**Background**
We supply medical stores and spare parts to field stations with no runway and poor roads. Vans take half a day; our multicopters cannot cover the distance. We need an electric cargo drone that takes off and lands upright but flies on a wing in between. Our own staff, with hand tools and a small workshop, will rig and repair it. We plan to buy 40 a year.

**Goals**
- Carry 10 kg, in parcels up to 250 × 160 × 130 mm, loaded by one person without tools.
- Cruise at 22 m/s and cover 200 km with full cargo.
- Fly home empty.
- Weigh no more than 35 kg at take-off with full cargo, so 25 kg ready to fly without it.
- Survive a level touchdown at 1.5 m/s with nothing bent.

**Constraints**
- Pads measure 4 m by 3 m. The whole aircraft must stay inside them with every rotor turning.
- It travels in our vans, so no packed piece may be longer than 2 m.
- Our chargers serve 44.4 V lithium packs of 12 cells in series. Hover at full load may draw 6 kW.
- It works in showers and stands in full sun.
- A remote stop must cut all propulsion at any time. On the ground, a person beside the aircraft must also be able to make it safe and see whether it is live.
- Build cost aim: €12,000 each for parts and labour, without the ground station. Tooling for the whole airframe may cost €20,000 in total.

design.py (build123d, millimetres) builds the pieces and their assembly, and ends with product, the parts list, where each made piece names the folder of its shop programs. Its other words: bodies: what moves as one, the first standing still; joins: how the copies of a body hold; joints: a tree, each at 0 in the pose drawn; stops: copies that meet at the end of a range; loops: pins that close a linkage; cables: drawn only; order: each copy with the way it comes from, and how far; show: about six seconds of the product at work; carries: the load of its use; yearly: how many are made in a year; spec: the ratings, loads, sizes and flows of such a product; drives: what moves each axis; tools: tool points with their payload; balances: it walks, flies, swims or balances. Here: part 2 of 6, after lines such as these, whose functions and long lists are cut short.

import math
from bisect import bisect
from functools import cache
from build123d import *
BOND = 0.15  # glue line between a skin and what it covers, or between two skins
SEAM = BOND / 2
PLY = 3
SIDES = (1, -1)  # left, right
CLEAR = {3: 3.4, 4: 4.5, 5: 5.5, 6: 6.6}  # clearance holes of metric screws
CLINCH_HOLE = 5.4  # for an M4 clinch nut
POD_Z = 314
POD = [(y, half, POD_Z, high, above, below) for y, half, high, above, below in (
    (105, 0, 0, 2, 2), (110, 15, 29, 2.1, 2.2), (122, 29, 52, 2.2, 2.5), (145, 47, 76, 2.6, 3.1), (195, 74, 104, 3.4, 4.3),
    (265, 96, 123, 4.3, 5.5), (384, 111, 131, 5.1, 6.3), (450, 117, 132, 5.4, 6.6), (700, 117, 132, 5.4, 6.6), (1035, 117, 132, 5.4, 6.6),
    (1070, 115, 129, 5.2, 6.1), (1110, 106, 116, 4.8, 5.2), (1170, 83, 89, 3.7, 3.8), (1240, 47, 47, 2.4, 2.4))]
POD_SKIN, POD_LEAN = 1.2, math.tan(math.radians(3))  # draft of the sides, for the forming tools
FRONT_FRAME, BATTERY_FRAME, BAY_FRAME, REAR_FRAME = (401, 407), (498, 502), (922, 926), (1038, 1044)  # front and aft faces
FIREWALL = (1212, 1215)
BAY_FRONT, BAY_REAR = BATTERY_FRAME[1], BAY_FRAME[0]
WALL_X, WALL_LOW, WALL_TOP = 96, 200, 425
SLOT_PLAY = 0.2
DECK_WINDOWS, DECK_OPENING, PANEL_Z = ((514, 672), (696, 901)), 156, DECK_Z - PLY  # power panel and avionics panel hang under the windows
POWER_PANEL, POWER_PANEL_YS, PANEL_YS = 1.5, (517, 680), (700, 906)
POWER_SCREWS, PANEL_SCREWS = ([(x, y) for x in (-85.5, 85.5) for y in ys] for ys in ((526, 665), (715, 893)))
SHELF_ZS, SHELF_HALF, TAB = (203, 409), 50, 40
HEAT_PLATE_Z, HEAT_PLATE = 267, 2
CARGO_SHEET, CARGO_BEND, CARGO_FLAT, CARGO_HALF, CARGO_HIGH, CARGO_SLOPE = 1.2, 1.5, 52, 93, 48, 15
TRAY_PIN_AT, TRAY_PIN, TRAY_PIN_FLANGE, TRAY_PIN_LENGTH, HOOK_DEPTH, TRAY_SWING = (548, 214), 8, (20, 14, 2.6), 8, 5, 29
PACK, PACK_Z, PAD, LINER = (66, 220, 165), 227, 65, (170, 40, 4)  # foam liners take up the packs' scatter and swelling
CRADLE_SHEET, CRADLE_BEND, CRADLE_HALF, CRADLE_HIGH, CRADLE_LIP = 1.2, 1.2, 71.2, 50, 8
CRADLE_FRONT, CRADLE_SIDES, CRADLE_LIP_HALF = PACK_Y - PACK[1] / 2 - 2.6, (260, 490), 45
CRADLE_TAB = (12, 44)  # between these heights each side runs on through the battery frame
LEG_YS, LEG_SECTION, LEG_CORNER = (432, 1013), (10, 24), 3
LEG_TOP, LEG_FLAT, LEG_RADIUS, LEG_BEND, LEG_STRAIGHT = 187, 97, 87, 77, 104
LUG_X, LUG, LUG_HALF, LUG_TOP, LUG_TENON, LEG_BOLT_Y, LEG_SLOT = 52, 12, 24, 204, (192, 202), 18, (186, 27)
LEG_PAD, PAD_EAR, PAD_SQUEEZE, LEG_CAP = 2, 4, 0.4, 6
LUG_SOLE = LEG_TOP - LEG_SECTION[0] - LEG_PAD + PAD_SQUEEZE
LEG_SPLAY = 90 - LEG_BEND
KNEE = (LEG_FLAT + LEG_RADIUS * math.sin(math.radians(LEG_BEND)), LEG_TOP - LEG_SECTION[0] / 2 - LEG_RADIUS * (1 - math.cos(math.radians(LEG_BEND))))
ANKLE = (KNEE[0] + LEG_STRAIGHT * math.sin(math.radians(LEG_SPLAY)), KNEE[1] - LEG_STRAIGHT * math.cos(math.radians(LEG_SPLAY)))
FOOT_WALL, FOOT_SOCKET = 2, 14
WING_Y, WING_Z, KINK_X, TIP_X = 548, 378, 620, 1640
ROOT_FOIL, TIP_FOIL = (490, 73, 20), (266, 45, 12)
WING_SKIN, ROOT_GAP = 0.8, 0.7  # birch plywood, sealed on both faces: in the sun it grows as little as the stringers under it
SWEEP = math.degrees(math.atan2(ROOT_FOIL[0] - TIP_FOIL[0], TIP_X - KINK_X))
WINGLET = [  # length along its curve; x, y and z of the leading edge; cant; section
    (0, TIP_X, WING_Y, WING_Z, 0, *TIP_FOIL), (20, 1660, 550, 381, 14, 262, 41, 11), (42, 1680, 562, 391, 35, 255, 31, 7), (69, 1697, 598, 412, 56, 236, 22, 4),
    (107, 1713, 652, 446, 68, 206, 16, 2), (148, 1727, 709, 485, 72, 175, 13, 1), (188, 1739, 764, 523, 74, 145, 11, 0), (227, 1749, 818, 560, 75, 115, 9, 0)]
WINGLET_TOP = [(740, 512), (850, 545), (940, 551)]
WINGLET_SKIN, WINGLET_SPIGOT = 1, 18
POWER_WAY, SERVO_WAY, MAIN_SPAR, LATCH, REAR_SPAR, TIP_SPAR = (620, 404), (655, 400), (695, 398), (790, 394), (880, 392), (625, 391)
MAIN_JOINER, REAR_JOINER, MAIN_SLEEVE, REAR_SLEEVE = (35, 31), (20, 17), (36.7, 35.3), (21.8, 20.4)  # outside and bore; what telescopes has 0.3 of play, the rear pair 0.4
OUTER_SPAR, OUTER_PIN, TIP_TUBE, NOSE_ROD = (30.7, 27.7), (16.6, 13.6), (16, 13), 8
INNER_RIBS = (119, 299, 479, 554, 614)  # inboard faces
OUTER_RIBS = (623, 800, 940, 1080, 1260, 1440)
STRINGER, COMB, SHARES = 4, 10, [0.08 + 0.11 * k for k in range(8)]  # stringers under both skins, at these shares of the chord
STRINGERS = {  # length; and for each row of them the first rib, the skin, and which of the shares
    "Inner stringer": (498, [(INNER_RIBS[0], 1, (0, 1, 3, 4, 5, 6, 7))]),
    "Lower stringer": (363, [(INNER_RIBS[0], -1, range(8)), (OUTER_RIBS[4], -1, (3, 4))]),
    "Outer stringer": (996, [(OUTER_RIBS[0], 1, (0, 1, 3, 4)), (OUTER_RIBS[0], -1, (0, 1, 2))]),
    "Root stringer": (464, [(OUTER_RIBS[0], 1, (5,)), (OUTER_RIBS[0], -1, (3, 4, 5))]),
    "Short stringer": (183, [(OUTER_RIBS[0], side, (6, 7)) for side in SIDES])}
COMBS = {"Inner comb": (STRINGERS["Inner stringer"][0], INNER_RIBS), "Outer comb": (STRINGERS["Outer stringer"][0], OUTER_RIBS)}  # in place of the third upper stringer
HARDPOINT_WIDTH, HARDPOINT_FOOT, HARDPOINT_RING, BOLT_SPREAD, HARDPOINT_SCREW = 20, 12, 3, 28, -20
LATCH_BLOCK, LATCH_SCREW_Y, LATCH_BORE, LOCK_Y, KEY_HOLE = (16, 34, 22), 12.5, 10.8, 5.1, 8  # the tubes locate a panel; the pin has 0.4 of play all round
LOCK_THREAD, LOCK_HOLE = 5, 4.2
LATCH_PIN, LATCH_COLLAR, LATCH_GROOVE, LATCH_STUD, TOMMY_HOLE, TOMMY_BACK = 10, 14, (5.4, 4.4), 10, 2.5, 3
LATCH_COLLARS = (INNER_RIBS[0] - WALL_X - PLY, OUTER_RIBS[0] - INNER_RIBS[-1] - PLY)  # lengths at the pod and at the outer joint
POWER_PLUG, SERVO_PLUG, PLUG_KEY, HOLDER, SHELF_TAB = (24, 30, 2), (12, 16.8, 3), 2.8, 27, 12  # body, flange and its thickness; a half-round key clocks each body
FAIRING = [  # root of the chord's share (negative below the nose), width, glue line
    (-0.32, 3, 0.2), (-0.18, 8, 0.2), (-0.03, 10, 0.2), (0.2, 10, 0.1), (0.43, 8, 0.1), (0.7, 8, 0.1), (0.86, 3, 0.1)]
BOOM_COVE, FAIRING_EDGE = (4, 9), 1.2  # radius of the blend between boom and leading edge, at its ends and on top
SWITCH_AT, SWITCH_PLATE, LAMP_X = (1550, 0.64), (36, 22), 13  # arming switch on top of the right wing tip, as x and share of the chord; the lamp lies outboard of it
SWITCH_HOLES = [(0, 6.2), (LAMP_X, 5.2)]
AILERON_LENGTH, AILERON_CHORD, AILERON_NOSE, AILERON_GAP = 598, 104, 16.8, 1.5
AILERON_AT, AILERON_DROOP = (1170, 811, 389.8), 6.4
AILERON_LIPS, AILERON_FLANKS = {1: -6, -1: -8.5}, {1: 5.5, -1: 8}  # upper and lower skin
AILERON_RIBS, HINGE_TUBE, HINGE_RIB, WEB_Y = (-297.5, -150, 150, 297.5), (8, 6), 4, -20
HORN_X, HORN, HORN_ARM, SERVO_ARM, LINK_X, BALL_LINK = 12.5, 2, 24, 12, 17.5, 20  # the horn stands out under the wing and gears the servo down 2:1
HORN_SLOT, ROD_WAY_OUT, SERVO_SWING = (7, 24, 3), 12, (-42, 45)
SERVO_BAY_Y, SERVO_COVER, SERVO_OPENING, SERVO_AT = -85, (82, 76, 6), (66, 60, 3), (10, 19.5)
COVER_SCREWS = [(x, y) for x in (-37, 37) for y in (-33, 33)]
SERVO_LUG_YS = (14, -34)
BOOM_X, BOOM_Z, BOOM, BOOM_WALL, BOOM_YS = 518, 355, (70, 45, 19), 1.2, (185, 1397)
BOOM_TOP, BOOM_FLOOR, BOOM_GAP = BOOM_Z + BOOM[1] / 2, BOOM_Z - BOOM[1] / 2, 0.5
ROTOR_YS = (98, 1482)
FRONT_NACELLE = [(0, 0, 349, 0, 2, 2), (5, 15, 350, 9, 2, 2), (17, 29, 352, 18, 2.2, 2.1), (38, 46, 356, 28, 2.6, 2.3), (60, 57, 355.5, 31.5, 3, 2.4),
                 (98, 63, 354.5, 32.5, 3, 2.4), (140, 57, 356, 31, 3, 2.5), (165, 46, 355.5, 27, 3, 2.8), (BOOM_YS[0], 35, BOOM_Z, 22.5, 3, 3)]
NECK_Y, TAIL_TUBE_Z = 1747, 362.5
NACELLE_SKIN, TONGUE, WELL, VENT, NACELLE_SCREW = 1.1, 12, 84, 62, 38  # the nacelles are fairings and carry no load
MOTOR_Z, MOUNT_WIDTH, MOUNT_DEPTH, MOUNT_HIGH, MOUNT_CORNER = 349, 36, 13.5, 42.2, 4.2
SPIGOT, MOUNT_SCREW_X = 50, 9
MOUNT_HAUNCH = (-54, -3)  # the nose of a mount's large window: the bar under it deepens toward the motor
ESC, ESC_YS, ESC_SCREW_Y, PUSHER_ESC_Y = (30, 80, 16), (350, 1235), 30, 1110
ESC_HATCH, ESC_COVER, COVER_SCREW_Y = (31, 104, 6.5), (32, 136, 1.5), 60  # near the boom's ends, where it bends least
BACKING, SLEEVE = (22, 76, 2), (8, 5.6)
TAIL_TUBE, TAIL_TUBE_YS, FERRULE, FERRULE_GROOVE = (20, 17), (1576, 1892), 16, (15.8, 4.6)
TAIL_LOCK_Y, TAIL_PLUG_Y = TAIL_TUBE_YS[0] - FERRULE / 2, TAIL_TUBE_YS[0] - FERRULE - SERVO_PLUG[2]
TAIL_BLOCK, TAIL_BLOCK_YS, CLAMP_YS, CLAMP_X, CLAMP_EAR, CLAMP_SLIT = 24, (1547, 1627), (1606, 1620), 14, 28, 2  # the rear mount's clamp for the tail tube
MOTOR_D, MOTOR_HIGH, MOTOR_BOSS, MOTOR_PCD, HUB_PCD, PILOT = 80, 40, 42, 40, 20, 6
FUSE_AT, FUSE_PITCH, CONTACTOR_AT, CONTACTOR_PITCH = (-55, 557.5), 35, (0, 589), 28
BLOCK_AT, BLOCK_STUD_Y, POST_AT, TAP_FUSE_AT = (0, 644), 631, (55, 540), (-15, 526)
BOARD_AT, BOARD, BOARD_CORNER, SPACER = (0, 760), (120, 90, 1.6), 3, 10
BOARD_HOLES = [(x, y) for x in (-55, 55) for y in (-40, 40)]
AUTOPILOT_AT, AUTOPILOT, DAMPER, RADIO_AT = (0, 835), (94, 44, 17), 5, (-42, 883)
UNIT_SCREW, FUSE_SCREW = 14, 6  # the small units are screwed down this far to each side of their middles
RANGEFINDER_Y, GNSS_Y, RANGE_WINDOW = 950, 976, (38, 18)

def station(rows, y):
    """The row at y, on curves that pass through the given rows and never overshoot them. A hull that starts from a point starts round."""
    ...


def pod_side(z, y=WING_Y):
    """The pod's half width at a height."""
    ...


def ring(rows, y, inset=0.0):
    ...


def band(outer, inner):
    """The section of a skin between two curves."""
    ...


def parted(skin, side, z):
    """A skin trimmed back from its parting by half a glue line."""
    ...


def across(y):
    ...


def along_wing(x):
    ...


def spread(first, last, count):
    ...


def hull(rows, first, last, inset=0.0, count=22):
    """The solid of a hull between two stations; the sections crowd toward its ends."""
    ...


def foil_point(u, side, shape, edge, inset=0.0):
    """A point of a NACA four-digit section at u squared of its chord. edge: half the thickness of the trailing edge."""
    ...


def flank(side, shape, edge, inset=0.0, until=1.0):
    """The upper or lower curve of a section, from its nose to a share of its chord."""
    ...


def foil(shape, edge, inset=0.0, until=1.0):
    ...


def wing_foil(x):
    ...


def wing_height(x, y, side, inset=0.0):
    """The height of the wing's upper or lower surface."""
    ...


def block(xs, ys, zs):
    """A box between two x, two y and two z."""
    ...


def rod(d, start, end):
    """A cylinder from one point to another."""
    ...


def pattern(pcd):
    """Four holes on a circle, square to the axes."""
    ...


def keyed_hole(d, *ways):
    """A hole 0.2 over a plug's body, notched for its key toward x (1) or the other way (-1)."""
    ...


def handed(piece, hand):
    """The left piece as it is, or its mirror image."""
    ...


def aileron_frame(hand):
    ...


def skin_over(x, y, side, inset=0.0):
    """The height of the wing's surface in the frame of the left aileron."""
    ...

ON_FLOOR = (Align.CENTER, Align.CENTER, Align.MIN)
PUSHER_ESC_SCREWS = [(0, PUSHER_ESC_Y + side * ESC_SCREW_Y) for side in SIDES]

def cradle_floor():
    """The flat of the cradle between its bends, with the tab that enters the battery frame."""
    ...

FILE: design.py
def flange(high, sheet=CRADLE_SHEET, radius=CRADLE_BEND):
    """Section of a folded flange, from the start of its bend."""
    outer = radius + sheet
    with BuildSketch() as section:
        with Locations((0, outer)):
            Circle(outer)
            Circle(radius, mode=Mode.SUBTRACT)
        Rectangle(outer, outer, align=Align.MIN, mode=Mode.INTERSECT)
        with Locations((radius, outer)):
            Rectangle(sheet, high - outer, align=Align.MIN)
    return section.sketch


def make_battery_cradle():
    """The packs slide in from the nose and drop behind its lip; its sides are beams from frame to frame"""
    outer = CRADLE_BEND + CRADLE_SHEET
    with BuildPart() as cradle:
        extrude(cradle_floor(), CRADLE_SHEET)
        for side in SIDES:
            plane = Plane((side * (CRADLE_HALF - outer), sum(CRADLE_SIDES) / 2, 0), x_dir=(side, 0, 0), z_dir=(0, -side, 0))
            extrude(plane * flange(CRADLE_HIGH), (CRADLE_SIDES[1] - CRADLE_SIDES[0]) / 2, both=True)
            add(block((side * (CRADLE_HALF - CRADLE_SHEET), side * CRADLE_HALF), (CRADLE_SIDES[1], BATTERY_FRAME[1]), CRADLE_TAB))
        extrude(Plane((0, CRADLE_FRONT + outer, 0), x_dir=(0, -1, 0), z_dir=(-1, 0, 0)) * flange(CRADLE_LIP), CRADLE_LIP_HALF, both=True)
    return cradle.part


def make_battery_liner():
    with BuildPart() as liner:
        with BuildSketch():
            RectangleRounded(*LINER[:2], 5)
        extrude(amount=LINER[2])
    return liner.part


def make_battery_pad():
    """Foam stop behind the packs"""
    with BuildPart() as pad:
        with BuildSketch():
            RectangleRounded(40, 100, 5)
        extrude(amount=PAD)
    return pad.part


UNIT_HOLES = [(FUSE_AT[0], FUSE_AT[1] + side * FUSE_SCREW) for side in SIDES] + [(x + side * UNIT_SCREW, y) for x, y in (CONTACTOR_AT, BLOCK_AT, TAP_FUSE_AT) for side in SIDES]
RADIO_HOLES = [(RADIO_AT[0] + side * UNIT_SCREW, RADIO_AT[1]) for side in SIDES]
SPACER_HOLES = [(BOARD_AT[0] + x, BOARD_AT[1] + y) for x, y in BOARD_HOLES]


def make_power_deck():
    """Ceiling of the cargo bay, tabbed into its frames and bonded between the side walls"""
    with BuildPart() as deck:
        with BuildSketch():
            with Locations((0, (BAY_FRONT + BAY_REAR) / 2)):
                Rectangle(2 * (WALL_X - BOND), BAY_REAR - BAY_FRONT)
                Rectangle(TAB, BAY_FRAME[1] - BATTERY_FRAME[0])
            with Locations(POWER_SCREWS + PANEL_SCREWS):
                Circle(CLEAR[3] / 2, mode=Mode.SUBTRACT)
            for front, rear in DECK_WINDOWS:
                with Locations((0, (front + rear) / 2)):
                    RectangleRounded(DECK_OPENING, rear - front, 10, mode=Mode.SUBTRACT)
        extrude(amount=PLY)
    return deck.part


def make_power_panel():
    """Carries the fuses and cools the contactor. Feeds and battery sockets are bolted to it on the bench; with the sockets unscrewed, they all come down out of the bay with it"""
    with BuildPart() as panel:
        with BuildSketch():
            with Locations((0, sum(POWER_PANEL_YS) / 2)):
                RectangleRounded(2 * CARGO_HALF, POWER_PANEL_YS[1] - POWER_PANEL_YS[0], 6)
            with Locations([(side * CARGO_HALF, TRAY_PIN_AT[0]) for side in SIDES]):  # to pass the tray's pins
                RectangleRounded(2 * TRAY_PIN_LENGTH, 24, 4, mode=Mode.SUBTRACT)
            with Locations(UNIT_HOLES + POWER_SCREWS):
                Circle(CLEAR[3] / 2, mode=Mode.SUBTRACT)
            with Locations(POST_AT):
                Circle(CLEAR[4] / 2, mode=Mode.SUBTRACT)
            with Locations([(side * 52, BLOCK_AT[1] - 10) for side in SIDES]):
                RectangleRounded(40, 50, 8, mode=Mode.SUBTRACT)
        extrude(amount=POWER_PANEL)
    return panel.part


def make_avionics_panel():
    """Carries rail board, autopilot and radio, and comes down into the bay on the slack of their leads"""
    with BuildPart() as panel:
        with BuildSketch():
            with Locations((0, sum(PANEL_YS) / 2)):
                RectangleRounded(2 * CARGO_HALF, PANEL_YS[1] - PANEL_YS[0], 6)
            with Locations(RADIO_HOLES + SPACER_HOLES + PANEL_SCREWS):
                Circle(CLEAR[3] / 2, mode=Mode.SUBTRACT)
            for at, size in ((BOARD_AT, (130, 58)), ((36, 880), (72, 28))):
                with Locations(at):
                    RectangleRounded(*size, 10, mode=Mode.SUBTRACT)
        extrude(amount=PLY)
    return panel.part


def make_sensor_shelf():
    """Behind the bay: the lower one holds the rangefinder, the upper one the satellite receiver"""
    with BuildPart() as shelf:
        with BuildSketch():
            with Locations((0, BAY_FRAME[1])):
                Rectangle(SHELF_HALF + 16, REAR_FRAME[0] - BAY_FRAME[1], align=(Align.CENTER, Align.MIN))
            with Locations((0, BAY_FRAME[0])):
                Rectangle(TAB, REAR_FRAME[1] - BAY_FRAME[0], align=(Align.CENTER, Align.MIN))
            with Locations([(side * UNIT_SCREW, y) for y in (RANGEFINDER_Y, GNSS_Y) for side in SIDES]):
                Circle(CLEAR[3] / 2, mode=Mode.SUBTRACT)
            with Locations((0, RANGEFINDER_Y)):
                Circle(3.1, mode=Mode.SUBTRACT)
        extrude(amount=PLY)
    return shelf.part


def make_heat_plate():
    """Cools the pusher's controller and braces the firewall"""
    half = [(TAB / 2, REAR_FRAME[0]), (TAB / 2, REAR_FRAME[1]), (46, REAR_FRAME[1]), (30, FIREWALL[0]), (TAB / 2, FIREWALL[0]), (TAB / 2, FIREWALL[1])]
    with BuildPart() as plate:
        with BuildSketch():
            Polygon(*half, *[(-x, y) for x, y in reversed(half)], align=None)
            with Locations(PUSHER_ESC_SCREWS):
                Circle(CLEAR[3] / 2, mode=Mode.SUBTRACT)
        extrude(amount=HEAT_PLATE)
    return plate.part


def make_firewall():
    """Takes the pusher motor on four M4 on a 40 circle, and lets the cooling air out round it"""
    with BuildPart() as firewall:
        with BuildSketch():
            add(Face(ring(POD, FIREWALL[1], POD_SKIN + BOND)))
            with Locations((0, POD_Z)):
                Circle(8, mode=Mode.SUBTRACT)
                with Locations(pattern(MOTOR_PCD)):
                    Circle(CLEAR[4] / 2, mode=Mode.SUBTRACT)
                with PolarLocations(46, 7, start_angle=-36, angular_range=252, endpoint=True):
                    Circle(8, mode=Mode.SUBTRACT)
                with Locations((0, -27)):
                    SlotOverall(22, 8, mode=Mode.SUBTRACT)
            with Locations((0, HEAT_PLATE_Z + 1.5)):
                Rectangle(TAB + SLOT_PLAY, 3.2, mode=Mode.SUBTRACT)
        extrude(amount=FIREWALL[1] - FIREWALL[0])
    return firewall.part


# ---------------------------------------------------------------- legs

def make_leg_bow():
    top = LEG_TOP - LEG_SECTION[0] / 2
    with BuildPart() as bow:
        with BuildLine(Plane.XZ) as path:
            Line((-LEG_FLAT, top), (LEG_FLAT, top))
            for side in SIDES:
                TangentArc((side * LEG_FLAT, top), (side * KNEE[0], KNEE[1]), tangent=(side, 0))
                Line((side * KNEE[0], KNEE[1]), (side * ANKLE[0], ANKLE[1]))
        with BuildSketch(Location((ANKLE[0], 0, ANKLE[1]), (0, -LEG_SPLAY, 0))):
            RectangleRounded(*LEG_SECTION, LEG_CORNER)
        sweep(path=path.wire())
    return bow.part


def make_foot():
    """Round nylon shoe over the end of a leg; it slides outward as the bow springs."""
    ankle, radius = Location((0, 0, ANKLE[1]), (0, -LEG_SPLAY, 0)), LEG_SECTION[0] / 2 + FOOT_WALL
    reach = (ANKLE[1] - radius) / math.cos(math.radians(LEG_SPLAY))
    with BuildPart() as foot:
        with BuildSketch(Plane(ankle * Plane.XZ.location)):
            with Locations((0, -reach)):
                Circle(radius)
                Rectangle(2 * radius, reach + FOOT_SOCKET, align=(Align.CENTER, Align.MIN))
        extrude(amount=LEG_SECTION[1] / 2 + FOOT_WALL, both=True)
        mouth = foot.faces().filter_by(GeomType.PLANE).sort_by(Axis.Z)[-1]
        fillet([edge for side in foot.faces().filter_by(Axis.Y) for edge in side.edges() if edge not in mouth.edges()], LEG_CORNER + FOOT_WALL)
        with BuildSketch(ankle):
            RectangleRounded(*[size + 0.3 for size in LEG_SECTION], LEG_CORNER)
        extrude(amount=FOOT_SOCKET, mode=Mode.SUBTRACT)
    return foot.part


LUG_FRAMES = ((FRONT_FRAME, BATTERY_FRAME), (REAR_FRAME[::-1], BAY_FRAME[::-1]))  # the frames to each side of a bow, nearer one first


def lug_outline(bow):
    """X runs from the bow toward the farther frame, Y is the height."""
    near, far = ([abs(y - LEG_YS[bow]) for y in frame] for frame in LUG_FRAMES[bow])
    (low, high), jaw, seat = LUG_TENON, LEG_SECTION[1] / 2 + 0.1, LEG_TOP + LEG_PAD - PAD_SQUEEZE
    with BuildSketch() as outline:
        Polygon((-near[0], low), (-LUG_HALF, low), (-LUG_HALF, LUG_SOLE), (-jaw, LUG_SOLE), (-jaw, seat), (jaw, seat), (jaw, LUG_SOLE), (LUG_HALF, LUG_SOLE), (LUG_HALF, seat + 1), (far[0], low),
                (far[1], low), (far[1], high), (far[0], high), (far[0], LUG_TOP), (-near[1], LUG_TOP), (-near[1], high), (-near[0], high), align=None)
    return outline.sketch


def make_leg_lug(bow=0):
    """A beam over the front (0) or rear (1) bow, tenoned into two frames, so that a dragging foot bends neither"""
    with BuildPart() as lug:
        extrude(lug_outline(bow), LUG)
        for side in SIDES:
            add(rod(5, (side * LEG_BOLT_Y, LUG_SOLE, LUG / 2), (side * LEG_BOLT_Y, LUG_TOP, LUG / 2)), mode=Mode.SUBTRACT)
    return lug.part


def make_leg_cap():
    """Shuts on a lug's jaws, which squeezes the two pads by a fifth, and takes the roll of the bow when a foot drags"""
    with BuildPart() as cap:
        with BuildSketch():
            RectangleRounded(LUG, 2 * LUG_HALF, 2)
            with Locations([(0, side * LEG_BOLT_Y) for side in SIDES]):
                Circle(CLEAR[5] / 2, mode=Mode.SUBTRACT)
        extrude(amount=LEG_CAP)
    return cap.part


def make_leg_pad():
    """Bonded to a bow; its ears straddle a lug's jaws and centre the bow"""
    with BuildPart() as pad:
        with BuildSketch():
            RectangleRounded(LUG + 2 * PAD_EAR, LEG_SECTION[1] + 2 * PAD_EAR, 1)
            with Locations([(0, side * (LEG_SECTION[1] / 2 + PAD_EAR)) for side in SIDES]):
                Rectangle(LUG + SLOT_PLAY, 2 * PAD_EAR + 1, mode=Mode.SUBTRACT)
        extrude(amount=LEG_PAD)
    return pad.part


# ---------------------------------------------------------------- wing

def wing_skin(side, first, last):
    bands = [along_wing(x) * band(flank(side, wing_foil(x), WING_SKIN), flank(side, wing_foil(x), WING_SKIN, WING_SKIN)) for x in (first + SEAM, last - SEAM)]
    return parted(Solid.make_loft(bands, ruled=True), side, WING_Z)


@cache
def root_line():
    """Where the upper skin meets the pod, seen from above."""
    ys = [WING_Y + share * ROOT_FOIL[0] for share in (-0.02, 0.02, 0.06, 0.12, 0.2, 0.3, 0.4, 0.5, 0.6, 0.7, 0.8, 0.9, 1.02)]
    return Edge.make_spline([(pod_side(wing_height(0, y, 1, WING_SKIN)) + ROOT_GAP, y) for y in ys])


ROOT_X = round(pod_side(wing_height(0, POWER_WAY[0], -1)) + ROOT_GAP, 1)
SHOULDER = (BOOM[0] / 2 - BOOM[2], BOOM_TOP - BOOM[2], BOOM[2] + BOOM_GAP)  # of a boom: x from the middle and z of its centre, and its radius with the gap
BOOM_FLATS = [BOOM_X + side * (SHOULDER[0] + 6) for side in (-1, 1)]  # how far the lower skins reach over the shoulders


def boom_room():
    """Cuts the boom's shoulders out of the lower skins, square to their face."""
    def section(u):
        at = lambda inset: along_wing(BOOM_X).from_local_coords(foil_point(u, -1, ROOT_FOIL, WING_SKIN, inset))
        reach = SHOULDER[0] + math.sqrt(SHOULDER[2] ** 2 - max(at(0).Z - SHOULDER[1], 0) ** 2)
        return Wire.make_polygon([at(inset) + Vector(side * reach, 0) for side, inset in ((-1, -1), (1, -1), (1, 2), (-1, 2))])

    return Solid.make_loft([section(0.005 + 0.997 * math.sin(turn) ** 2) for turn in spread(0, math.pi / 2, 36)])


def make_inner_upper_skin(hand=1):
    line = root_line()
    with BuildPart() as skin:
        add(wing_skin(1, WALL_X - 6, KINK_X))
        with BuildSketch():
            with BuildLine():
                add(line)
                Polyline(line @ 0, (0, (line @ 0).Y), (0, (line @ 1).Y), line @ 1)
            make_face()
        extrude(amount=500, both=True, mode=Mode.SUBTRACT)
    return handed(skin.part, hand)


def latch_key_hole(x):
    """Lets a lock screw into its latch block from below"""
    return rod(KEY_HOLE, (x, LATCH[0] - LOCK_Y, 0), (x, LATCH[0] - LOCK_Y, WING_Z))


LATCH_XS = (INNER_RIBS[0] + PLY + LATCH_BLOCK[0] / 2, INNER_RIBS[-1] - LATCH_BLOCK[0] / 2)


def make_inner_lower_skin(hand=1):
    with BuildPart() as skin:
        add(wing_skin(-1, ROOT_X, BOOM_FLATS[0]))
        add(boom_room(), mode=Mode.SUBTRACT)
        add(latch_key_hole(LATCH_XS[0]), mode=Mode.SUBTRACT)
    return handed(skin.part, hand)


def make_boom_side_skin(hand=1):
    """The lower skin between the boom and the outer wing."""
    with BuildPart() as skin:
        add(wing_skin(-1, BOOM_FLATS[1], KINK_X))
        add(boom_room(), mode=Mode.SUBTRACT)
        add(latch_key_hole(LATCH_XS[1]), mode=Mode.SUBTRACT)
    return handed(skin.part, hand)


def fairing_section(u, width, glue):
    """Across the fairing at u squared of the chord (below the nose if u is negative): a cove with edges 1.2 thick, on the wing and just clear of the pod."""
    base, out = (Vector(0, WING_Y + point.X, WING_Z + point.Y) for point in [foil_point(u, 1, ROOT_FOIL, WING_SKIN, -off) if u > 0 else foil_point(-u, -1, ROOT_FOIL, WING_SKIN, -off) for off in (glue, 1)])
    out, along, edge = (out - base).normalized(), Vector(1, 0, 0), FAIRING_EDGE
    on_pod = lambda rise: base + out * rise + along * (pod_side((base + out * rise).Z) + ROOT_GAP)
    corner = on_pod(0)
    rise = width / (on_pod(1) - corner).length
    lean = (on_pod(rise) - corner).normalized()
    angle = math.radians(along.get_angle(lean))
    toe, heel = corner + along * width, on_pod(rise)
    toe_top, heel_top = toe + out * edge, heel + (along - lean * lean.dot(along)).normalized() * edge
    cove = corner + (along + lean).normalized() * (width * math.tan((math.pi - angle) / 4) + edge / math.sin(angle / 2))
    return Wire([Edge.make_line(corner, toe), Edge.make_line(toe, toe_top), Edge.make_three_point_arc(toe_top, cove, heel_top), Edge.make_line(heel_top, heel),
                 Edge.make_spline([heel, on_pod(rise / 2), corner])])


def make_root_fairing(hand=1):
    """Blends the wing into the pod, round the leading edge and over the crown; it is bonded to the wing and comes off with it."""
    with BuildPart() as fairing:
        add(Solid.make_loft([fairing_section(u, *station(FAIRING, u)) for u in spread(FAIRING[0][0], FAIRING[-1][0], 40)]))
    return handed(fairing.part, hand)


def cove_section(turn):
    """Across the blend where a ball touches the wing's nose, and the boom's shoulder so many degrees up from its side."""
    up = Vector(1, 0, 0).rotate(Axis.Y, -turn)
    radius = BOOM_COVE[0] + (BOOM_COVE[1] - BOOM_COVE[0]) * up.Z
    off_wing = lambda u, off: along_wing(0).from_local_coords(foil_point(abs(u), 1 if u > 0 else -1, ROOT_FOIL, WING_SKIN, -off - BOND))
    ball, us = Vector(SHOULDER[0], 0, SHOULDER[1]) + up * (SHOULDER[2] + radius), spread(-0.3, 0.1, 10000)
    u = us[bisect(us, ball.Z, key=lambda u: off_wing(u, radius).Z)]
    ball += Vector(0, off_wing(u, radius).Y)
    back, inner = (off_wing(u, 0) - off_wing(u, 1)).normalized(), radius - FAIRING_EDGE
    corner = (back - up) * (radius + 3) / (1 - back.dot(up))
    cove = Edge.make_three_point_arc(ball - up * inner, ball + corner.normalized() * inner, ball + back * inner)
    return Wire([cove, *Wire.make_polygon([cove @ 1, ball + back * (radius + 1), ball + corner, ball - up * (radius + 1), cove @ 0], close=False).edges()])


def make_boom_fairing():
    """Blends a boom into the leading edge; it is bonded to the wing, and the boom drops out of it."""
    with BuildPart() as fairing:
        add(Solid.make_loft([cove_section(90 * share ** 1.5) for share in spread(0, 1, 14)]))
        extrude(Face(cove_section(90)), SHOULDER[0], dir=(-1, 0, 0))
        mirror(about=Plane.YZ)
        extrude(along_wing(0) * Face(foil(ROOT_FOIL, WING_SKIN, -BOND, 0.1)), BOOM[0], both=True, mode=Mode.SUBTRACT)
        extrude(across(WING_Y) * boom_section(-BOOM_GAP), BOOM[0], both=True, mode=Mode.SUBTRACT)
    return fairing.part


def aileron_notch(side):
    with BuildSketch() as notch:
        with Locations((0, AILERON_LIPS[side])):
            RectangleRounded(AILERON_LENGTH + 2 * AILERON_GAP, 2 * AILERON_CHORD, AILERON_GAP, align=(Align.CENTER, Align.MIN))
    return notch.sketch


def servo_window(hand=1):
    """The servo bay, and the slot through which the pushrod comes out to the horn"""
    with BuildSketch() as window:
        with Locations((hand * LINK_X, 0)):
            RectangleRounded(ROD_WAY_OUT, -SERVO_BAY_Y, 2, align=(Align.CENTER, Align.MAX))
        with Locations((0, SERVO_BAY_Y)):
            RectangleRounded(SERVO_COVER[0] + 1, SERVO_COVER[1] + 1, SERVO_COVER[2])
    return window.sketch


def make_outer_skin(side, hand=1):
    with BuildPart() as skin:
        add(wing_skin(side, KINK_X, TIP_X))
        extrude(aileron_frame(1) * aileron_notch(side), 80, both=True, mode=Mode.SUBTRACT)
        if side < 0:
            extrude(aileron_frame(1) * servo_window(hand), 80, both=True, mode=Mode.SUBTRACT)
        elif hand < 0:
            for x, d in SWITCH_HOLES:
                add(stringer_seat(*SWITCH_AT, 1).location * rod(d, (x, 0, -5), (x, 0, 5)), mode=Mode.SUBTRACT)
    return handed(skin.part, hand)


def make_switch_plate():
    """Bonded under the upper skin of the right wing tip; together they are the panel of the arming switch and its lamp"""
    with BuildPart() as plate:
        with BuildSketch():
            with Locations((LAMP_X / 2, 0)):
                RectangleRounded(*SWITCH_PLATE, 4)
            for x, d in SWITCH_HOLES:
                with Locations((x, 0)):
                    Circle(d / 2, mode=Mode.SUBTRACT)
        extrude(amount=WING_SKIN + BOND - PLY)
    return plate.part


def winglet_body(inset, until):
    sections = []
    for run in spread(0, WINGLET[-1][0], 16):
        x, y, z, cant, chord, thickness, camber = station(WINGLET, run)
        normal = (math.cos(math.radians(cant)), 0, math.sin(math.radians(cant)))
        section = foil((chord - 2.5 * inset, thickness - 2 * inset, camber), 0 if inset else WING_SKIN, until=until)
        sections.append(Plane((x, y + 2.5 * inset, z), x_dir=(0, 1, 0), z_dir=normal) * section)
    with BuildPart() as body:
        add(Solid.make_loft(sections))
        with BuildSketch(Plane.YZ.offset(TIP_X)):
            with BuildLine():
                top = ThreePointArc([(y, z - 2 * inset) for y, z in WINGLET_TOP])
                Polyline(top @ 0, ((top @ 0).X, 600), ((top @ 1).X, 600), top @ 1)
            make_face()
        extrude(amount=200, mode=Mode.SUBTRACT)
    return body.part


def make_winglet(hand=1):
    """Hollow printed winglet; its spigot is bonded between the skins and takes the tip tube."""
    start = TIP_X - WINGLET_SPIGOT
    spigot = lambda xs, inset, until: Solid.make_loft([along_wing(x) * foil(wing_foil(x), WING_SKIN, inset, until) for x in xs], ruled=True)
    with BuildPart() as room:
        add(winglet_body(WINGLET_SKIN, 0.9))
        split(bisect_by=Plane.YZ.offset(TIP_X + 3))
        add(spigot((start + 1.2, TIP_X + 5), WING_SKIN + 1.6, 0.85))
        add(rod(TIP_TUBE[0] + 3, (start, *TIP_SPAR), (TIP_X, *TIP_SPAR)), mode=Mode.SUBTRACT)
    with BuildPart() as winglet:
        add(winglet_body(0, 1))
        add(spigot((start, TIP_X + 1), WING_SKIN + BOND, 0.94))
        add(room.part, mode=Mode.SUBTRACT)
        add(rod(TIP_TUBE[0] + 0.2, (start - 1, *TIP_SPAR), (TIP_X + 1, *TIP_SPAR)), mode=Mode.SUBTRACT)
        add(rod(18, (start - 1, 690, 390), (start + 3, 690, 390)), mode=Mode.SUBTRACT)  # lets the powder out
    return handed(winglet.part, hand)


def stringer_seat(x, share, side, hand=1):
    """A frame on the inside of a skin: X runs outboard at a constant share of the chord, Z out through the skin."""
    def inside(x, share):
        point = foil_point(math.sqrt(share), side, wing_foil(x), WING_SKIN, WING_SKIN + BOND)
        return Vector(hand * x, WING_Y + point.X, WING_Z + point.Y)

    along, aft = inside(x + 1, share) - inside(x, share), inside(x, share + 0.001) - inside(x, share - 0.001)
    return Plane(inside(x, share), x_dir=along, z_dir=along.cross(aft) * side * hand)


def stringer_rows(name):
    """First rib, share and skin of each stringer of a kind, in one wing."""
    return [(x, SHARES[k], side) for x, side, row in STRINGERS[name][1] for k in row]


def make_stringer(name):
    """Spruce strip, bonded to a skin and in notches of the ribs"""
    with BuildPart() as stringer:
        Box(STRINGERS[name][0], STRINGER, STRINGER, align=(Align.MIN, Align.CENTER, Align.MAX))
    return stringer.part


def make_comb(name):
    """A deep stringer along the crown, halved into the ribs: it sets their stations and keeps them from turning on the tubes"""
    length, ribs = COMBS[name]
    along = stringer_seat(ribs[0], SHARES[2], 1).x_dir
    with BuildPart() as comb:
        with BuildSketch():
            Rectangle(length, COMB, align=(Align.MIN, Align.MAX))
            with Locations([((x + PLY / 2 - ribs[0]) / along.X, -COMB) for x in ribs]):
                Rectangle(PLY * (1 + abs(along.Y)) + SLOT_PLAY, COMB + SLOT_PLAY, mode=Mode.SUBTRACT)
        extrude(amount=PLY)
    return comb.part

def rib(x, end, holes, windows, plugs, slots=()):
    """A wing rib whose inboard face lies at x, notched for nose rod, stringers and comb"""
    middle, shape = x + PLY / 2, wing_foil(x + PLY)
    notches = {(share, side, STRINGER, STRINGER) for name, (length, _) in STRINGERS.items() for first, share, side in stringer_rows(name) if first < middle < first + length}
    with BuildPart() as part:
        with BuildSketch():
            with Locations((WING_Y, WING_Z)):
                add(Face(foil(shape, WING_SKIN, WING_SKIN + BOND, (end - WING_Y) / shape[0])))
                SlotCenterToCenter(2 * (WING_SKIN + BOND) + NOSE_ROD, NOSE_ROD + 0.2, mode=Mode.SUBTRACT)
            for share, side, wide, deep in [*sorted(notches), (SHARES[2], 1, PLY, COMB / 2)]:
                seat = stringer_seat(middle, share, side)
                with Locations(Location((seat.origin.Y, seat.origin.Z), math.degrees(math.atan2(-seat.z_dir.Y, seat.z_dir.Z)))):
                    Rectangle(wide + SLOT_PLAY + PLY * abs(seat.x_dir.Y), 2 * deep + SLOT_PLAY, mode=Mode.SUBTRACT)
            for at, d in holes:
                with Locations(at):
                    Circle(d / 2, mode=Mode.SUBTRACT)
            for at, plug in plugs:
                with Locations(at):
                    add(keyed_hole(plug[0], 1), mode=Mode.SUBTRACT)
            for at, size in slots:
                with Locations(at):
                    Rectangle(*size, mode=Mode.SUBTRACT)
            for first, last in windows:
                with BuildSketch(mode=Mode.SUBTRACT) as window:
                    Polygon(*[(y, wing_height(x + PLY, y, side, 10)) for y, side in ((first, -1), (last, -1), (last, 1), (first, 1))], align=None)
                    fillet(window.vertices(), 4)
        extrude(amount=PLY)
    return part.part


HARDPOINT_SCREWS = [(spar[0] + HARDPOINT_SCREW, BOOM_TOP + HARDPOINT_FOOT / 2) for spar in (MAIN_SPAR, REAR_SPAR)]
PLUG_SHELF_Z = BOOM_TOP + 2 * POWER_PLUG[2]


def make_inner_rib():
    """Solid between the two joiners, where it passes the boom's twist from the skins to the tubes"""
    holes = [(MAIN_SPAR, MAIN_SLEEVE[0] + 0.2), (REAR_SPAR, REAR_SLEEVE[0] + 0.2), (LATCH, LATCH_BORE + 0.2), *[(at, 4.1) for at in HARDPOINT_SCREWS]]
    holes += [((LATCH[0] + side * LATCH_SCREW_Y, LATCH[1]), CLEAR[3]) for side in SIDES]
    mortise = ((POWER_WAY[0], PLUG_SHELF_Z + PLY / 2), (SHELF_TAB + SLOT_PLAY, PLY + SLOT_PLAY))
    return rib(INNER_RIBS[0], WING_Y + 0.97 * ROOT_FOIL[0], holes, [(570, 598), (900, 940)], [(POWER_WAY, POWER_PLUG), (SERVO_WAY, SERVO_PLUG)], [mortise])


def web_front(x):
    """The y at which a rib meets the aileron web."""
    sweep = math.radians(SWEEP)
    return AILERON_AT[1] - (x - AILERON_AT[0]) * math.tan(sweep) + (WEB_Y - PLY - 0.05) / math.cos(sweep)


def make_outer_rib(number):
    """Ribs 1 and 2 run to the trailing edge, the others end at the aileron web."""
    x = OUTER_RIBS[number - 1]
    end = WING_Y + 0.97 * wing_foil(x + PLY)[0] if number <= 2 else web_front(x + PLY)
    holes = [(MAIN_SPAR, OUTER_SPAR[0] + 0.2)] * (number <= 4) + [(REAR_SPAR, OUTER_PIN[0] + 0.2)] * (number <= 2)
    holes += [(LATCH, 5.2)] if number == 1 else [(TIP_SPAR, TIP_TUBE[0] + 0.2)]
    windows = {1: [(572, 636), (724, 774), (806, 860), (900, 940)], 2: [(724, 860)]}.get(number, [(724 if number <= 4 else 646, end - 12)])
    return rib(x, end, holes, windows + [(572, 606)] * (number > 1), [(SERVO_WAY, SERVO_PLUG)] * (number <= 4))


WEB_HALF = AILERON_LENGTH / 2 + AILERON_GAP + HINGE_RIB


def make_aileron_web():
    """Closes the wing ahead of the aileron, notched for the pushrod"""
    inset, xs = WING_SKIN + BOND, spread(-WEB_HALF, WEB_HALF, 3)
    with BuildPart() as web:
        with BuildSketch():
            with BuildLine():
                upper, lower = (Spline([(x, skin_over(x, WEB_Y, side, inset)) for x in xs]) for side in SIDES)
                Line(upper @ 0, lower @ 0)
                Line(upper @ 1, lower @ 1)
            make_face()
            with Locations([(side * LINK_X, -20) for side in SIDES]):
                SlotOverall(30, ROD_WAY_OUT, rotation=90, mode=Mode.SUBTRACT)
        extrude(amount=PLY)
    return web.part


def make_hinge_rib(end):
    """Closes the wing at the inner (-1) or outer (1) end of the aileron, and holds its bush"""
    ys = spread(WEB_Y, AILERON_CHORD - 16, 6)
    with BuildPart() as part:
        with BuildSketch():
            with BuildLine():
                upper, lower = (Spline([(y, skin_over(end * (WEB_HALF - HINGE_RIB / 2), y, side, WING_SKIN + BOND)) for y in ys]) for side in SIDES)
                Line(upper @ 0, lower @ 0)
                Line(upper @ 1, lower @ 1)
            make_face()
            Circle(5.1, mode=Mode.SUBTRACT)
        extrude(amount=HINGE_RIB)
    return part.part


NOSE_ROD_XS = ((INNER_RIBS[0], INNER_RIBS[2] + PLY), (OUTER_RIBS[0], TIP_X - WINGLET_SPIGOT - 2))


def make_nose_rod(panel):
    """Spruce backing of the seam along the leading edge of the inner (0) or outer (1) wing"""
    with BuildPart() as part:
        Cylinder(NOSE_ROD / 2, NOSE_ROD_XS[panel][1] - NOSE_ROD_XS[panel][0], align=ON_FLOOR)
    return part.part


def make_plug_shelf():
    """Tabbed into two ribs, it holds the wing's plug over the boom: its key points aft on the left and forward on the right"""
    long = INNER_RIBS[3] - INNER_RIBS[2] - PLY
    with BuildPart() as shelf:
        with BuildSketch():
            Rectangle(long, 40)
            Rectangle(long + 2 * PLY, SHELF_TAB)
            add(keyed_hole(POWER_PLUG[0], *SIDES), rotation=90, mode=Mode.SUBTRACT)
        extrude(amount=PLY)
    return shelf.part


def hardpoint(spar, sleeve):
    """An eye on a joiner sleeve, set and clocked by a screw and spacer from the next rib; the boom is bolted to its foot with two M5"""
    drop, bore = spar[1] - BOOM_TOP, sleeve[0] + 0.1
    with BuildPart() as part:
        with BuildSketch() as outline:
            Circle(bore / 2 + HARDPOINT_RING)
            with Locations((0, -drop)):
                Rectangle(2 * BOLT_SPREAD + 14, HARDPOINT_FOOT, align=(Align.CENTER, Align.MIN))
                Rectangle(2 * BOLT_SPREAD, 10, align=(Align.CENTER, Align.MAX), mode=Mode.SUBTRACT)
            fillet([v for v in outline.vertices() if abs(v.Y + drop - HARDPOINT_FOOT) < 0.01 and abs(v.X) < BOLT_SPREAD], 4.5)
            Circle(bore / 2, mode=Mode.SUBTRACT)
            with Locations((HARDPOINT_SCREW, HARDPOINT_FOOT / 2 - drop)):
                Circle(2, mode=Mode.SUBTRACT)
        extrude(amount=HARDPOINT_WIDTH)
        chamfer(part.edges().filter_by(GeomType.CIRCLE).filter_by(lambda e: abs(e.radius - bore / 2) < 0.01), 0.4)
        for side in SIDES:
            add(rod(5, (side * BOLT_SPREAD, -drop - 1, HARDPOINT_WIDTH / 2), (side * BOLT_SPREAD, 0, HARDPOINT_WIDTH / 2)), mode=Mode.SUBTRACT)
    return part.part


def make_front_hardpoint():
    return hardpoint(MAIN_SPAR, MAIN_SLEEVE)


def make_rear_hardpoint():
    return hardpoint(REAR_SPAR, REAR_SLEEVE)


SLEEVES = {"Hardpoint spacer": BOOM_X - HARDPOINT_WIDTH / 2 - INNER_RIBS[2] - PLY, "Boom sleeve": BOOM[1] - BOOM_WALL}  # lengths


def make_sleeve(name):
    """Distance tube round a screw"""
    with BuildPart() as sleeve:
        Cylinder(SLEEVE[0] / 2, SLEEVES[name], align=ON_FLOOR)
        Hole(SLEEVE[1] / 2)
    return sleeve.part


def make_latch_block():
    """Takes a latch pin. A cap screw from below passes right across the pin's groove as a cotter, and must come out 15 turns before the pin is free; only the wall under the bore is tapped"""
    with BuildPart() as part:
        with BuildSketch():
            RectangleRounded(*LATCH_BLOCK[1:], 3)
            Circle(LATCH_BORE / 2, mode=Mode.SUBTRACT)
            with Locations([(side * LATCH_SCREW_Y, 0) for side in SIDES]):
                Circle(1.5, mode=Mode.SUBTRACT)
        extrude(amount=LATCH_BLOCK[0])
        chamfer(part.edges().filter_by(GeomType.CIRCLE).filter_by(lambda e: abs(e.radius - LATCH_BORE / 2) < 0.01), 0.4)
        for d, first in ((4, -LATCH_BLOCK[2]), (LOCK_HOLE, LOCK_THREAD - LATCH_BLOCK[2] / 2)):
            add(rod(d, (-LOCK_Y, first, LATCH_BLOCK[0] / 2), (-LOCK_Y, LATCH_BLOCK[2], LATCH_BLOCK[0] / 2)), mode=Mode.SUBTRACT)
    return part.part


def latch_profile(collar):
    """Radius and height round a latch pin: M5 stud with its relief, collar, groove and cone."""
    groove, pin, end = collar + PLY + LATCH_BLOCK[0] / 2, LATCH_PIN / 2 - 0.03, collar + PLY + LATCH_BLOCK[0] + 3
    stud = [(2, -LATCH_STUD), (2.5, 0.5 - LATCH_STUD), (2.5, -2), (1.9, -2), (1.9, 0), (LATCH_COLLAR / 2, 0)]
    nose = [(LATCH_COLLAR / 2, collar), (pin, collar), (pin, groove - LATCH_GROOVE[1] / 2), (LATCH_GROOVE[0] / 2, groove - LATCH_GROOVE[1] / 2),
            (LATCH_GROOVE[0] / 2, groove + LATCH_GROOVE[1] / 2), (pin, groove + LATCH_GROOVE[1] / 2), (pin, end - 4), (3, end)]
    return stud, nose


def make_latch_pin(joint):
    """Holds the inner wing to the pod (0), or the outer wing to the inner (1); a tommy bar tightens it, outside the shell"""
    stud, nose = latch_profile(LATCH_COLLARS[joint])
    with BuildPart() as pin:
        with BuildSketch(Plane.XZ):
            Polygon((0, stud[0][1]), *stud, *nose, (0, nose[-1][1]), align=None)
        revolve(axis=Axis.Z)
        with Locations((0, 0, LATCH_COLLARS[joint] - TOMMY_BACK)):
            Cylinder(TOMMY_HOLE / 2, 2 * LATCH_COLLAR, rotation=(0, 90, 0), mode=Mode.SUBTRACT)
    return pin.part


# ---------------------------------------------------------------- ailerons

def aileron_flank(side, inset=0.0):
    """Round nose and flank of one half of the aileron's section, about its hinge."""
    r, lean = AILERON_NOSE - inset, math.radians(AILERON_FLANKS[side])
    shoulder = Vector(r * math.sin(lean), side * r * math.cos(lean))
    nose = Edge.make_three_point_arc((-r, 0), (-r / math.sqrt(2), side * r / math.sqrt(2)), shoulder)
    return [nose, Edge.make_tangent_arc(shoulder, (math.cos(lean), -side * math.sin(lean)), (AILERON_CHORD, side * (WING_SKIN - inset)))]


def aileron_band(side):
    outer, inner = aileron_flank(side), aileron_flank(side, WING_SKIN)
    return Face(Wire([*outer, Edge.make_line(outer[1] @ 1, inner[1] @ 1), *inner, Edge.make_line(inner[0] @ 0, outer[0] @ 0)]))


def horn_slot():
    with BuildSketch() as slot:
        with Locations((HORN_X + HORN / 2, 4)):
            RectangleRounded(*HORN_SLOT)
    return slot.sketch


def make_aileron_skin(side):
    with BuildPart() as skin:
        extrude(Plane.YZ * aileron_band(side), AILERON_LENGTH / 2, both=True)
        split(bisect_by=Plane.XY.offset(side * SEAM), keep=Keep.TOP if side > 0 else Keep.BOTTOM)
        if side < 0:
            extrude(horn_slot(), 2 * AILERON_NOSE, both=True, mode=Mode.SUBTRACT)
    return skin.part


def aileron_former(share):
    """What fits inside the aileron's skins, back to a share of its chord."""
    (upper_nose, upper), (lower_nose, lower) = (aileron_flank(side, WING_SKIN + BOND) for side in SIDES)
    with BuildSketch() as former:
        add(Face(Wire([upper_nose, upper.trim(0, share), Edge.make_line(upper @ share, lower @ share), lower.trim(0, share), lower_nose])))
        Circle(HINGE_TUBE[0] / 2 + 0.1, mode=Mode.SUBTRACT)
    return former.sketch


def make_aileron_rib():
    with BuildPart() as part:
        extrude(aileron_former(0.86), PLY, dir=(0, 0, 1))
    return part.part


HORN_PIN = (HORN_ARM * math.sin(math.radians(AILERON_DROOP)), -HORN_ARM * math.cos(math.radians(AILERON_DROOP)))


def make_aileron_horn():
    """A metal rib, bonded to both skins and the hinge tube; its arm stands out below, where the link can be checked and changed"""
    with BuildPart() as horn:
        with BuildSketch():
            add(aileron_former(0.57))
            Polygon((-4, -12), (HORN_PIN[0] - 4.5, HORN_PIN[1]), (HORN_PIN[0] + 4.5, HORN_PIN[1]), (13, -12), align=None)
            with Locations(HORN_PIN):
                Circle(4.5)
                Circle(1.55, mode=Mode.SUBTRACT)
            with Locations((24, 0), (44, 0)):
                Circle(6, mode=Mode.SUBTRACT)
        extrude(amount=HORN, dir=(0, 0, 1))
    return horn.part


BAY_SEAT = WING_SKIN + 0.3  # from the outside of the lower skin to the servo frame


def make_servo_frame():
    """Bonded inside the lower skin round the servo bay"""
    with BuildPart() as frame:
        with BuildSketch(Plane.XY.offset(BAY_SEAT)):
            RectangleRounded(SERVO_COVER[0] + 14, SERVO_COVER[1] + 14, 10)
            RectangleRounded(*SERVO_OPENING, mode=Mode.SUBTRACT)
            with Locations((LINK_X, 0)):
                Rectangle(ROD_WAY_OUT, SERVO_COVER[1], align=(Align.CENTER, Align.MIN), mode=Mode.SUBTRACT)
        extrude(amount=2)
        with Locations([(x, y, BAY_SEAT) for x, y in COVER_SCREWS]):
            Cylinder(3, 7, align=ON_FLOOR)
            Cylinder(0.85, 7, align=ON_FLOOR, mode=Mode.SUBTRACT)
    return frame.part


def make_servo_cover():
    """Lies flush in the lower skin and carries the servo on two posts"""
    with BuildPart() as cover:
        with BuildSketch():
            RectangleRounded(*SERVO_COVER)
            with Locations(COVER_SCREWS):
                Circle(1.25, mode=Mode.SUBTRACT)
        extrude(amount=BAY_SEAT)
        with BuildSketch():
            RectangleRounded(SERVO_OPENING[0] - 0.6, SERVO_OPENING[1] - 0.6, SERVO_OPENING[2])
        extrude(amount=2.2)
        with BuildSketch():
            with Locations((LINK_X, SERVO_COVER[1] / 2)):  # the pushrod's way out
                SlotOverall(52, 9, rotation=90)
        extrude(amount=3, mode=Mode.SUBTRACT)
        y, z = SERVO_AT
        add(block((-13.5, -2.5), (y - 38, y + 18), (1, z - 10.1)))
        for lug in SERVO_LUG_YS:
            add(block((-13.5, -2.5), (y + lug - 3.8, y + lug + 3.8), (1, z + 5)))
            add(rod(2.2, (-14, y + lug, z), (0, y + lug, z)), mode=Mode.SUBTRACT)
    return cover.part


# ---------------------------------------------------------------- booms and nacelles

BOLT_YS = [spar[0] + side * BOLT_SPREAD for spar in (MAIN_SPAR, REAR_SPAR) for side in (-1, 1)]
MOUNT_SCREWS = [(side * MOUNT_SCREW_X, end + way * SPIGOT / 2) for end, way in zip(BOOM_YS, SIDES) for side in SIDES]
ESC_SCREW_YS, HATCH_SCREW_YS = ([y + side * reach for y in ESC_YS for side in (-1, 1)] for reach in (ESC_SCREW_Y, COVER_SCREW_Y))
BOOM_HOLES = {  # x, y and size, in the roof and in the floor
    1: [(0, POWER_WAY[0] + way * POWER_PLUG[0] / 2, PLUG_KEY + 0.2) for way in SIDES] + [(0, POWER_WAY[0], POWER_PLUG[0] + 0.2)] + [(0, y, CLEAR[5]) for y in BOLT_YS],
    -1: [(0, y, SLEEVE[0] + 0.2) for y in BOLT_YS] + [(0, y, CLINCH_HOLE) for y in HATCH_SCREW_YS] + [(*at, CLEAR[4]) for at in MOUNT_SCREWS]}


def boom_section(inset):
    with BuildSketch() as section:
        with Locations((0, BOOM_Z)):
            RectangleRounded(BOOM[0] - 2 * inset, BOOM[1] - 2 * inset, BOOM[2] - inset)
    return section.sketch


def make_boom():
    """Aluminium profile, with a hatch in its floor for each speed controller; it is also the heat sink of controllers and motor mounts."""
    with BuildPart() as boom:
        with BuildSketch(across(BOOM_YS[0])):
            add(boom_section(0))
            add(boom_section(BOOM_WALL), mode=Mode.SUBTRACT)
        extrude(amount=BOOM_YS[0] - BOOM_YS[1])
        for side, holes in BOOM_HOLES.items():
            for x, y, d in holes:
                add(rod(d, (x, y, BOOM_Z), (x, y, BOOM_Z + side * BOOM[1])), mode=Mode.SUBTRACT)
        with BuildSketch():
            with Locations([(0, y) for y in ESC_YS]):
                RectangleRounded(*ESC_HATCH)
        extrude(amount=BOOM_Z, mode=Mode.SUBTRACT)
    return boom.part


def make_controller_cover():
    """Shuts a hatch of the boom; the speed controller stands on it, is cooled through it and comes out with it"""
    with BuildPart() as cover:
        with BuildSketch():
            RectangleRounded(*ESC_COVER[:2], 6)
            for y, size in ((ESC_SCREW_Y, 3), (COVER_SCREW_Y, 4)):
                with Locations([(0, side * y) for side in SIDES]):
                    Circle(CLEAR[size] / 2, mode=Mode.SUBTRACT)
        extrude(amount=ESC_COVER[2])
    return cover.part


def make_backing_bar():
    """Doubler, bonded under the boom's floor; two boom bolts pass through it and their sleeves"""
    with BuildPart() as bar:
        with BuildSketch():
            RectangleRounded(*BACKING[:2], 4)
            with Locations([(0, side * BOLT_SPREAD) for side in SIDES]):
                Circle(CLEAR[5] / 2, mode=Mode.SUBTRACT)
        extrude(amount=BACKING[2])
    return bar.part


def mount_profile(rear):
    """A motor mount seen from the side, X from the boom outward and Y up from the motor's seat: the corners of its outline, and the cores of its windows."""
    end, low, under = -abs(ROTOR_YS[rear] - BOOM_YS[rear]), BOOM_Z - MOUNT_HIGH / 2 - MOTOR_Z, -MOUNT_DEPTH
    tip, node, high = end - SPIGOT, end - SPIGOT / 2, low + MOUNT_HIGH
    first, last, top = *(y - ROTOR_YS[1] for y in TAIL_BLOCK_YS), TAIL_TUBE_Z + TAIL_BLOCK / 2 - MOTOR_Z
    far = [(first + 5, under), (last - CLAMP_EAR - 2, top - TAIL_BLOCK), (last, top - TAIL_BLOCK), (last, top), (first, top), (first, 0)] if rear else [(21, under), (21, 0)]
    outline = [(tip + 1.5, low), (end - 5, low), (end - 1, under), *far, (-45, 0), (end - 3, high), (tip + 1.5, high), (tip, high - 1.5), (tip, low + 1.5)]
    rim = MOUNT_CORNER + 2.2
    truss = [[(tip + rim, low + rim), (node - 8.5, low + rim), (tip + rim, 9.5)], [(node, -2), (node + 12.5, high - rim), (node - 12.5, high - rim)], [(node + 9.5, -7), MOUNT_HAUNCH, (end - 1.5, 18)]]
    slots = [[(x, under / 2) for x in xs] for xs in ((-30, -22.5), (-5.5, 5.5), (22.5, 36), (47, 56))[:2 + 2 * rear]]
    return outline, truss + slots


def mount_outline(rear):
    corners = mount_profile(rear)[0]
    inside = [b for a, b, c in zip(corners[-1:] + corners, corners, corners[1:] + corners) if (b[0] - a[0]) * (c[1] - b[1]) < (b[1] - a[1]) * (c[0] - b[0])]
    with BuildSketch() as outline:
        Polygon(*corners, align=None)
        fillet([v for v in outline.vertices() if any(math.dist((v.X, v.Y), corner) < 0.01 for corner in inside)], MOUNT_CORNER)
    return outline.sketch


def rounded(core, radius):
    """What lies within a radius of a line or a polygon."""
    with BuildSketch() as shape:
        if len(core) > 2:
            Polygon(*core, align=None)
            offset(amount=radius)
        else:
            SlotCenterPoint((Vector(core[0]) + Vector(core[1])) / 2, core[1], 2 * radius)
    return shape.sketch


def mount_holes(rear):
    """The upright holes of a motor mount: x, z, the heights of both ends, and the thread's size or else the drill's."""
    low, mid = BOOM_Z - MOUNT_HIGH / 2 - MOTOR_Z, TAIL_TUBE_Z - MOTOR_Z
    holes = [(x, z, -MOUNT_DEPTH, 0, CLEAR[4]) for x, z in pattern(MOTOR_PCD)] + [(-NACELLE_SCREW, 0, -MOUNT_DEPTH, 0, 3)]
    holes += [(-abs(ROTOR_YS[rear] - BOOM_YS[rear]) - SPIGOT / 2, side * MOUNT_SCREW_X, low, -2, 4) for side in SIDES]
    clamp = [(y - ROTOR_YS[1], CLAMP_X, *ends) for y in CLAMP_YS for ends in ((mid - TAIL_BLOCK / 2, mid, CLEAR[4]), (mid, mid + TAIL_BLOCK / 2, 4))]
    return holes + [(TAIL_LOCK_Y - ROTOR_YS[1], 0, -MOUNT_DEPTH, mid, 4), *clamp] * rear


def make_motor_mount(rear):
    """Milled truss, bonded and screwed into the boom, that carries a lift motor on four M4 on a 40 circle; the rear one runs on to a slit clamp for the tail tube"""
    half, mid = MOUNT_WIDTH / 2, TAIL_TUBE_Z - MOTOR_Z
    first, last = (y - ROTOR_YS[1] for y in TAIL_BLOCK_YS)
    with BuildPart() as mount:
        extrude(mount_outline(rear), half, both=True)
        for core in mount_profile(rear)[1]:
            extrude(rounded(core, MOUNT_CORNER), half, both=True, mode=Mode.SUBTRACT)
        if rear:
            for side, end in ((1, last - CLAMP_EAR), (-1, last)):
                add(block((first, end), (-30, 30), (side * TAIL_BLOCK / 2, side * half)), mode=Mode.SUBTRACT)
            extrude(rounded([(last - CLAMP_EAR, mid), (last, mid)], CLAMP_SLIT / 2), half, mode=Mode.SUBTRACT)
            bore = TAIL_TUBE[0] + 0.1
            add(rod(bore, (first - 2, mid, 0), (last, mid, 0)), mode=Mode.SUBTRACT)
            add(Solid.make_cone(bore / 2 + 0.7, bore / 2, 0.7, Plane((last, mid, 0), z_dir=(-1, 0, 0))), mode=Mode.SUBTRACT)
        for x, z, low, high, d in mount_holes(rear):
            add(rod(d, (x, low, z), (x, high, z)), mode=Mode.SUBTRACT)
    return mount.part


def nacelle(outside, inside, motor, end, way):
    """A fairing that slides over a motor mount until its two tongues are in the boom. Air passes through the motor and the vent under it."""
    half, under, screw = MOUNT_WIDTH / 2 + 0.3, MOTOR_Z - MOUNT_DEPTH, motor + way * NACELLE_SCREW
    with BuildPart() as room:
        add(inside)
        extrude(across(end - way * 12) * boom_section(BOOM_WALL + 2.2), TONGUE + 13, dir=(0, way, 0))
        add(rod(WELL + 2.4, (0, motor, MOTOR_Z + 10), (0, motor, 400)), mode=Mode.SUBTRACT)
        add(rod(10, (0, screw, 300), (0, screw, under)), mode=Mode.SUBTRACT)
    with BuildPart() as part:
        add(outside)
        extrude(across(end - way * 4) * boom_section(BOOM_WALL + 0.15), TONGUE + 4, dir=(0, way, 0))
        chamfer(part.faces().sort_by(Axis.Y)[-1 if way > 0 else 0].edges(), 0.8)
        add(room.part, mode=Mode.SUBTRACT)
        add(rod(WELL, (0, motor, MOTOR_Z), (0, motor, 400)), mode=Mode.SUBTRACT)
        add(rod(VENT, (0, motor, 300), (0, motor, MOTOR_Z)), mode=Mode.SUBTRACT)
        add(block((-half, half), (end, end + way * TONGUE), (300, 400)), mode=Mode.SUBTRACT)
        add(block((-half, half), (motor - way * 46, end), (under - 0.05, TAIL_TUBE_Z + TAIL_BLOCK / 2 + 0.2)), mode=Mode.SUBTRACT)
        for d, top in ((CLEAR[3], under), (7, under - 3)):
            add(rod(d, (0, screw, 300), (0, screw, top)), mode=Mode.SUBTRACT)
    return part.part


def make_front_nacelle():
    end = BOOM_YS[0]
    return nacelle(hull(FRONT_NACELLE, 0.15, end), hull(FRONT_NACELLE, 2.5 * NACELLE_SKIN, end - 8, NACELLE_SKIN), ROTOR_YS[0], end, 1)
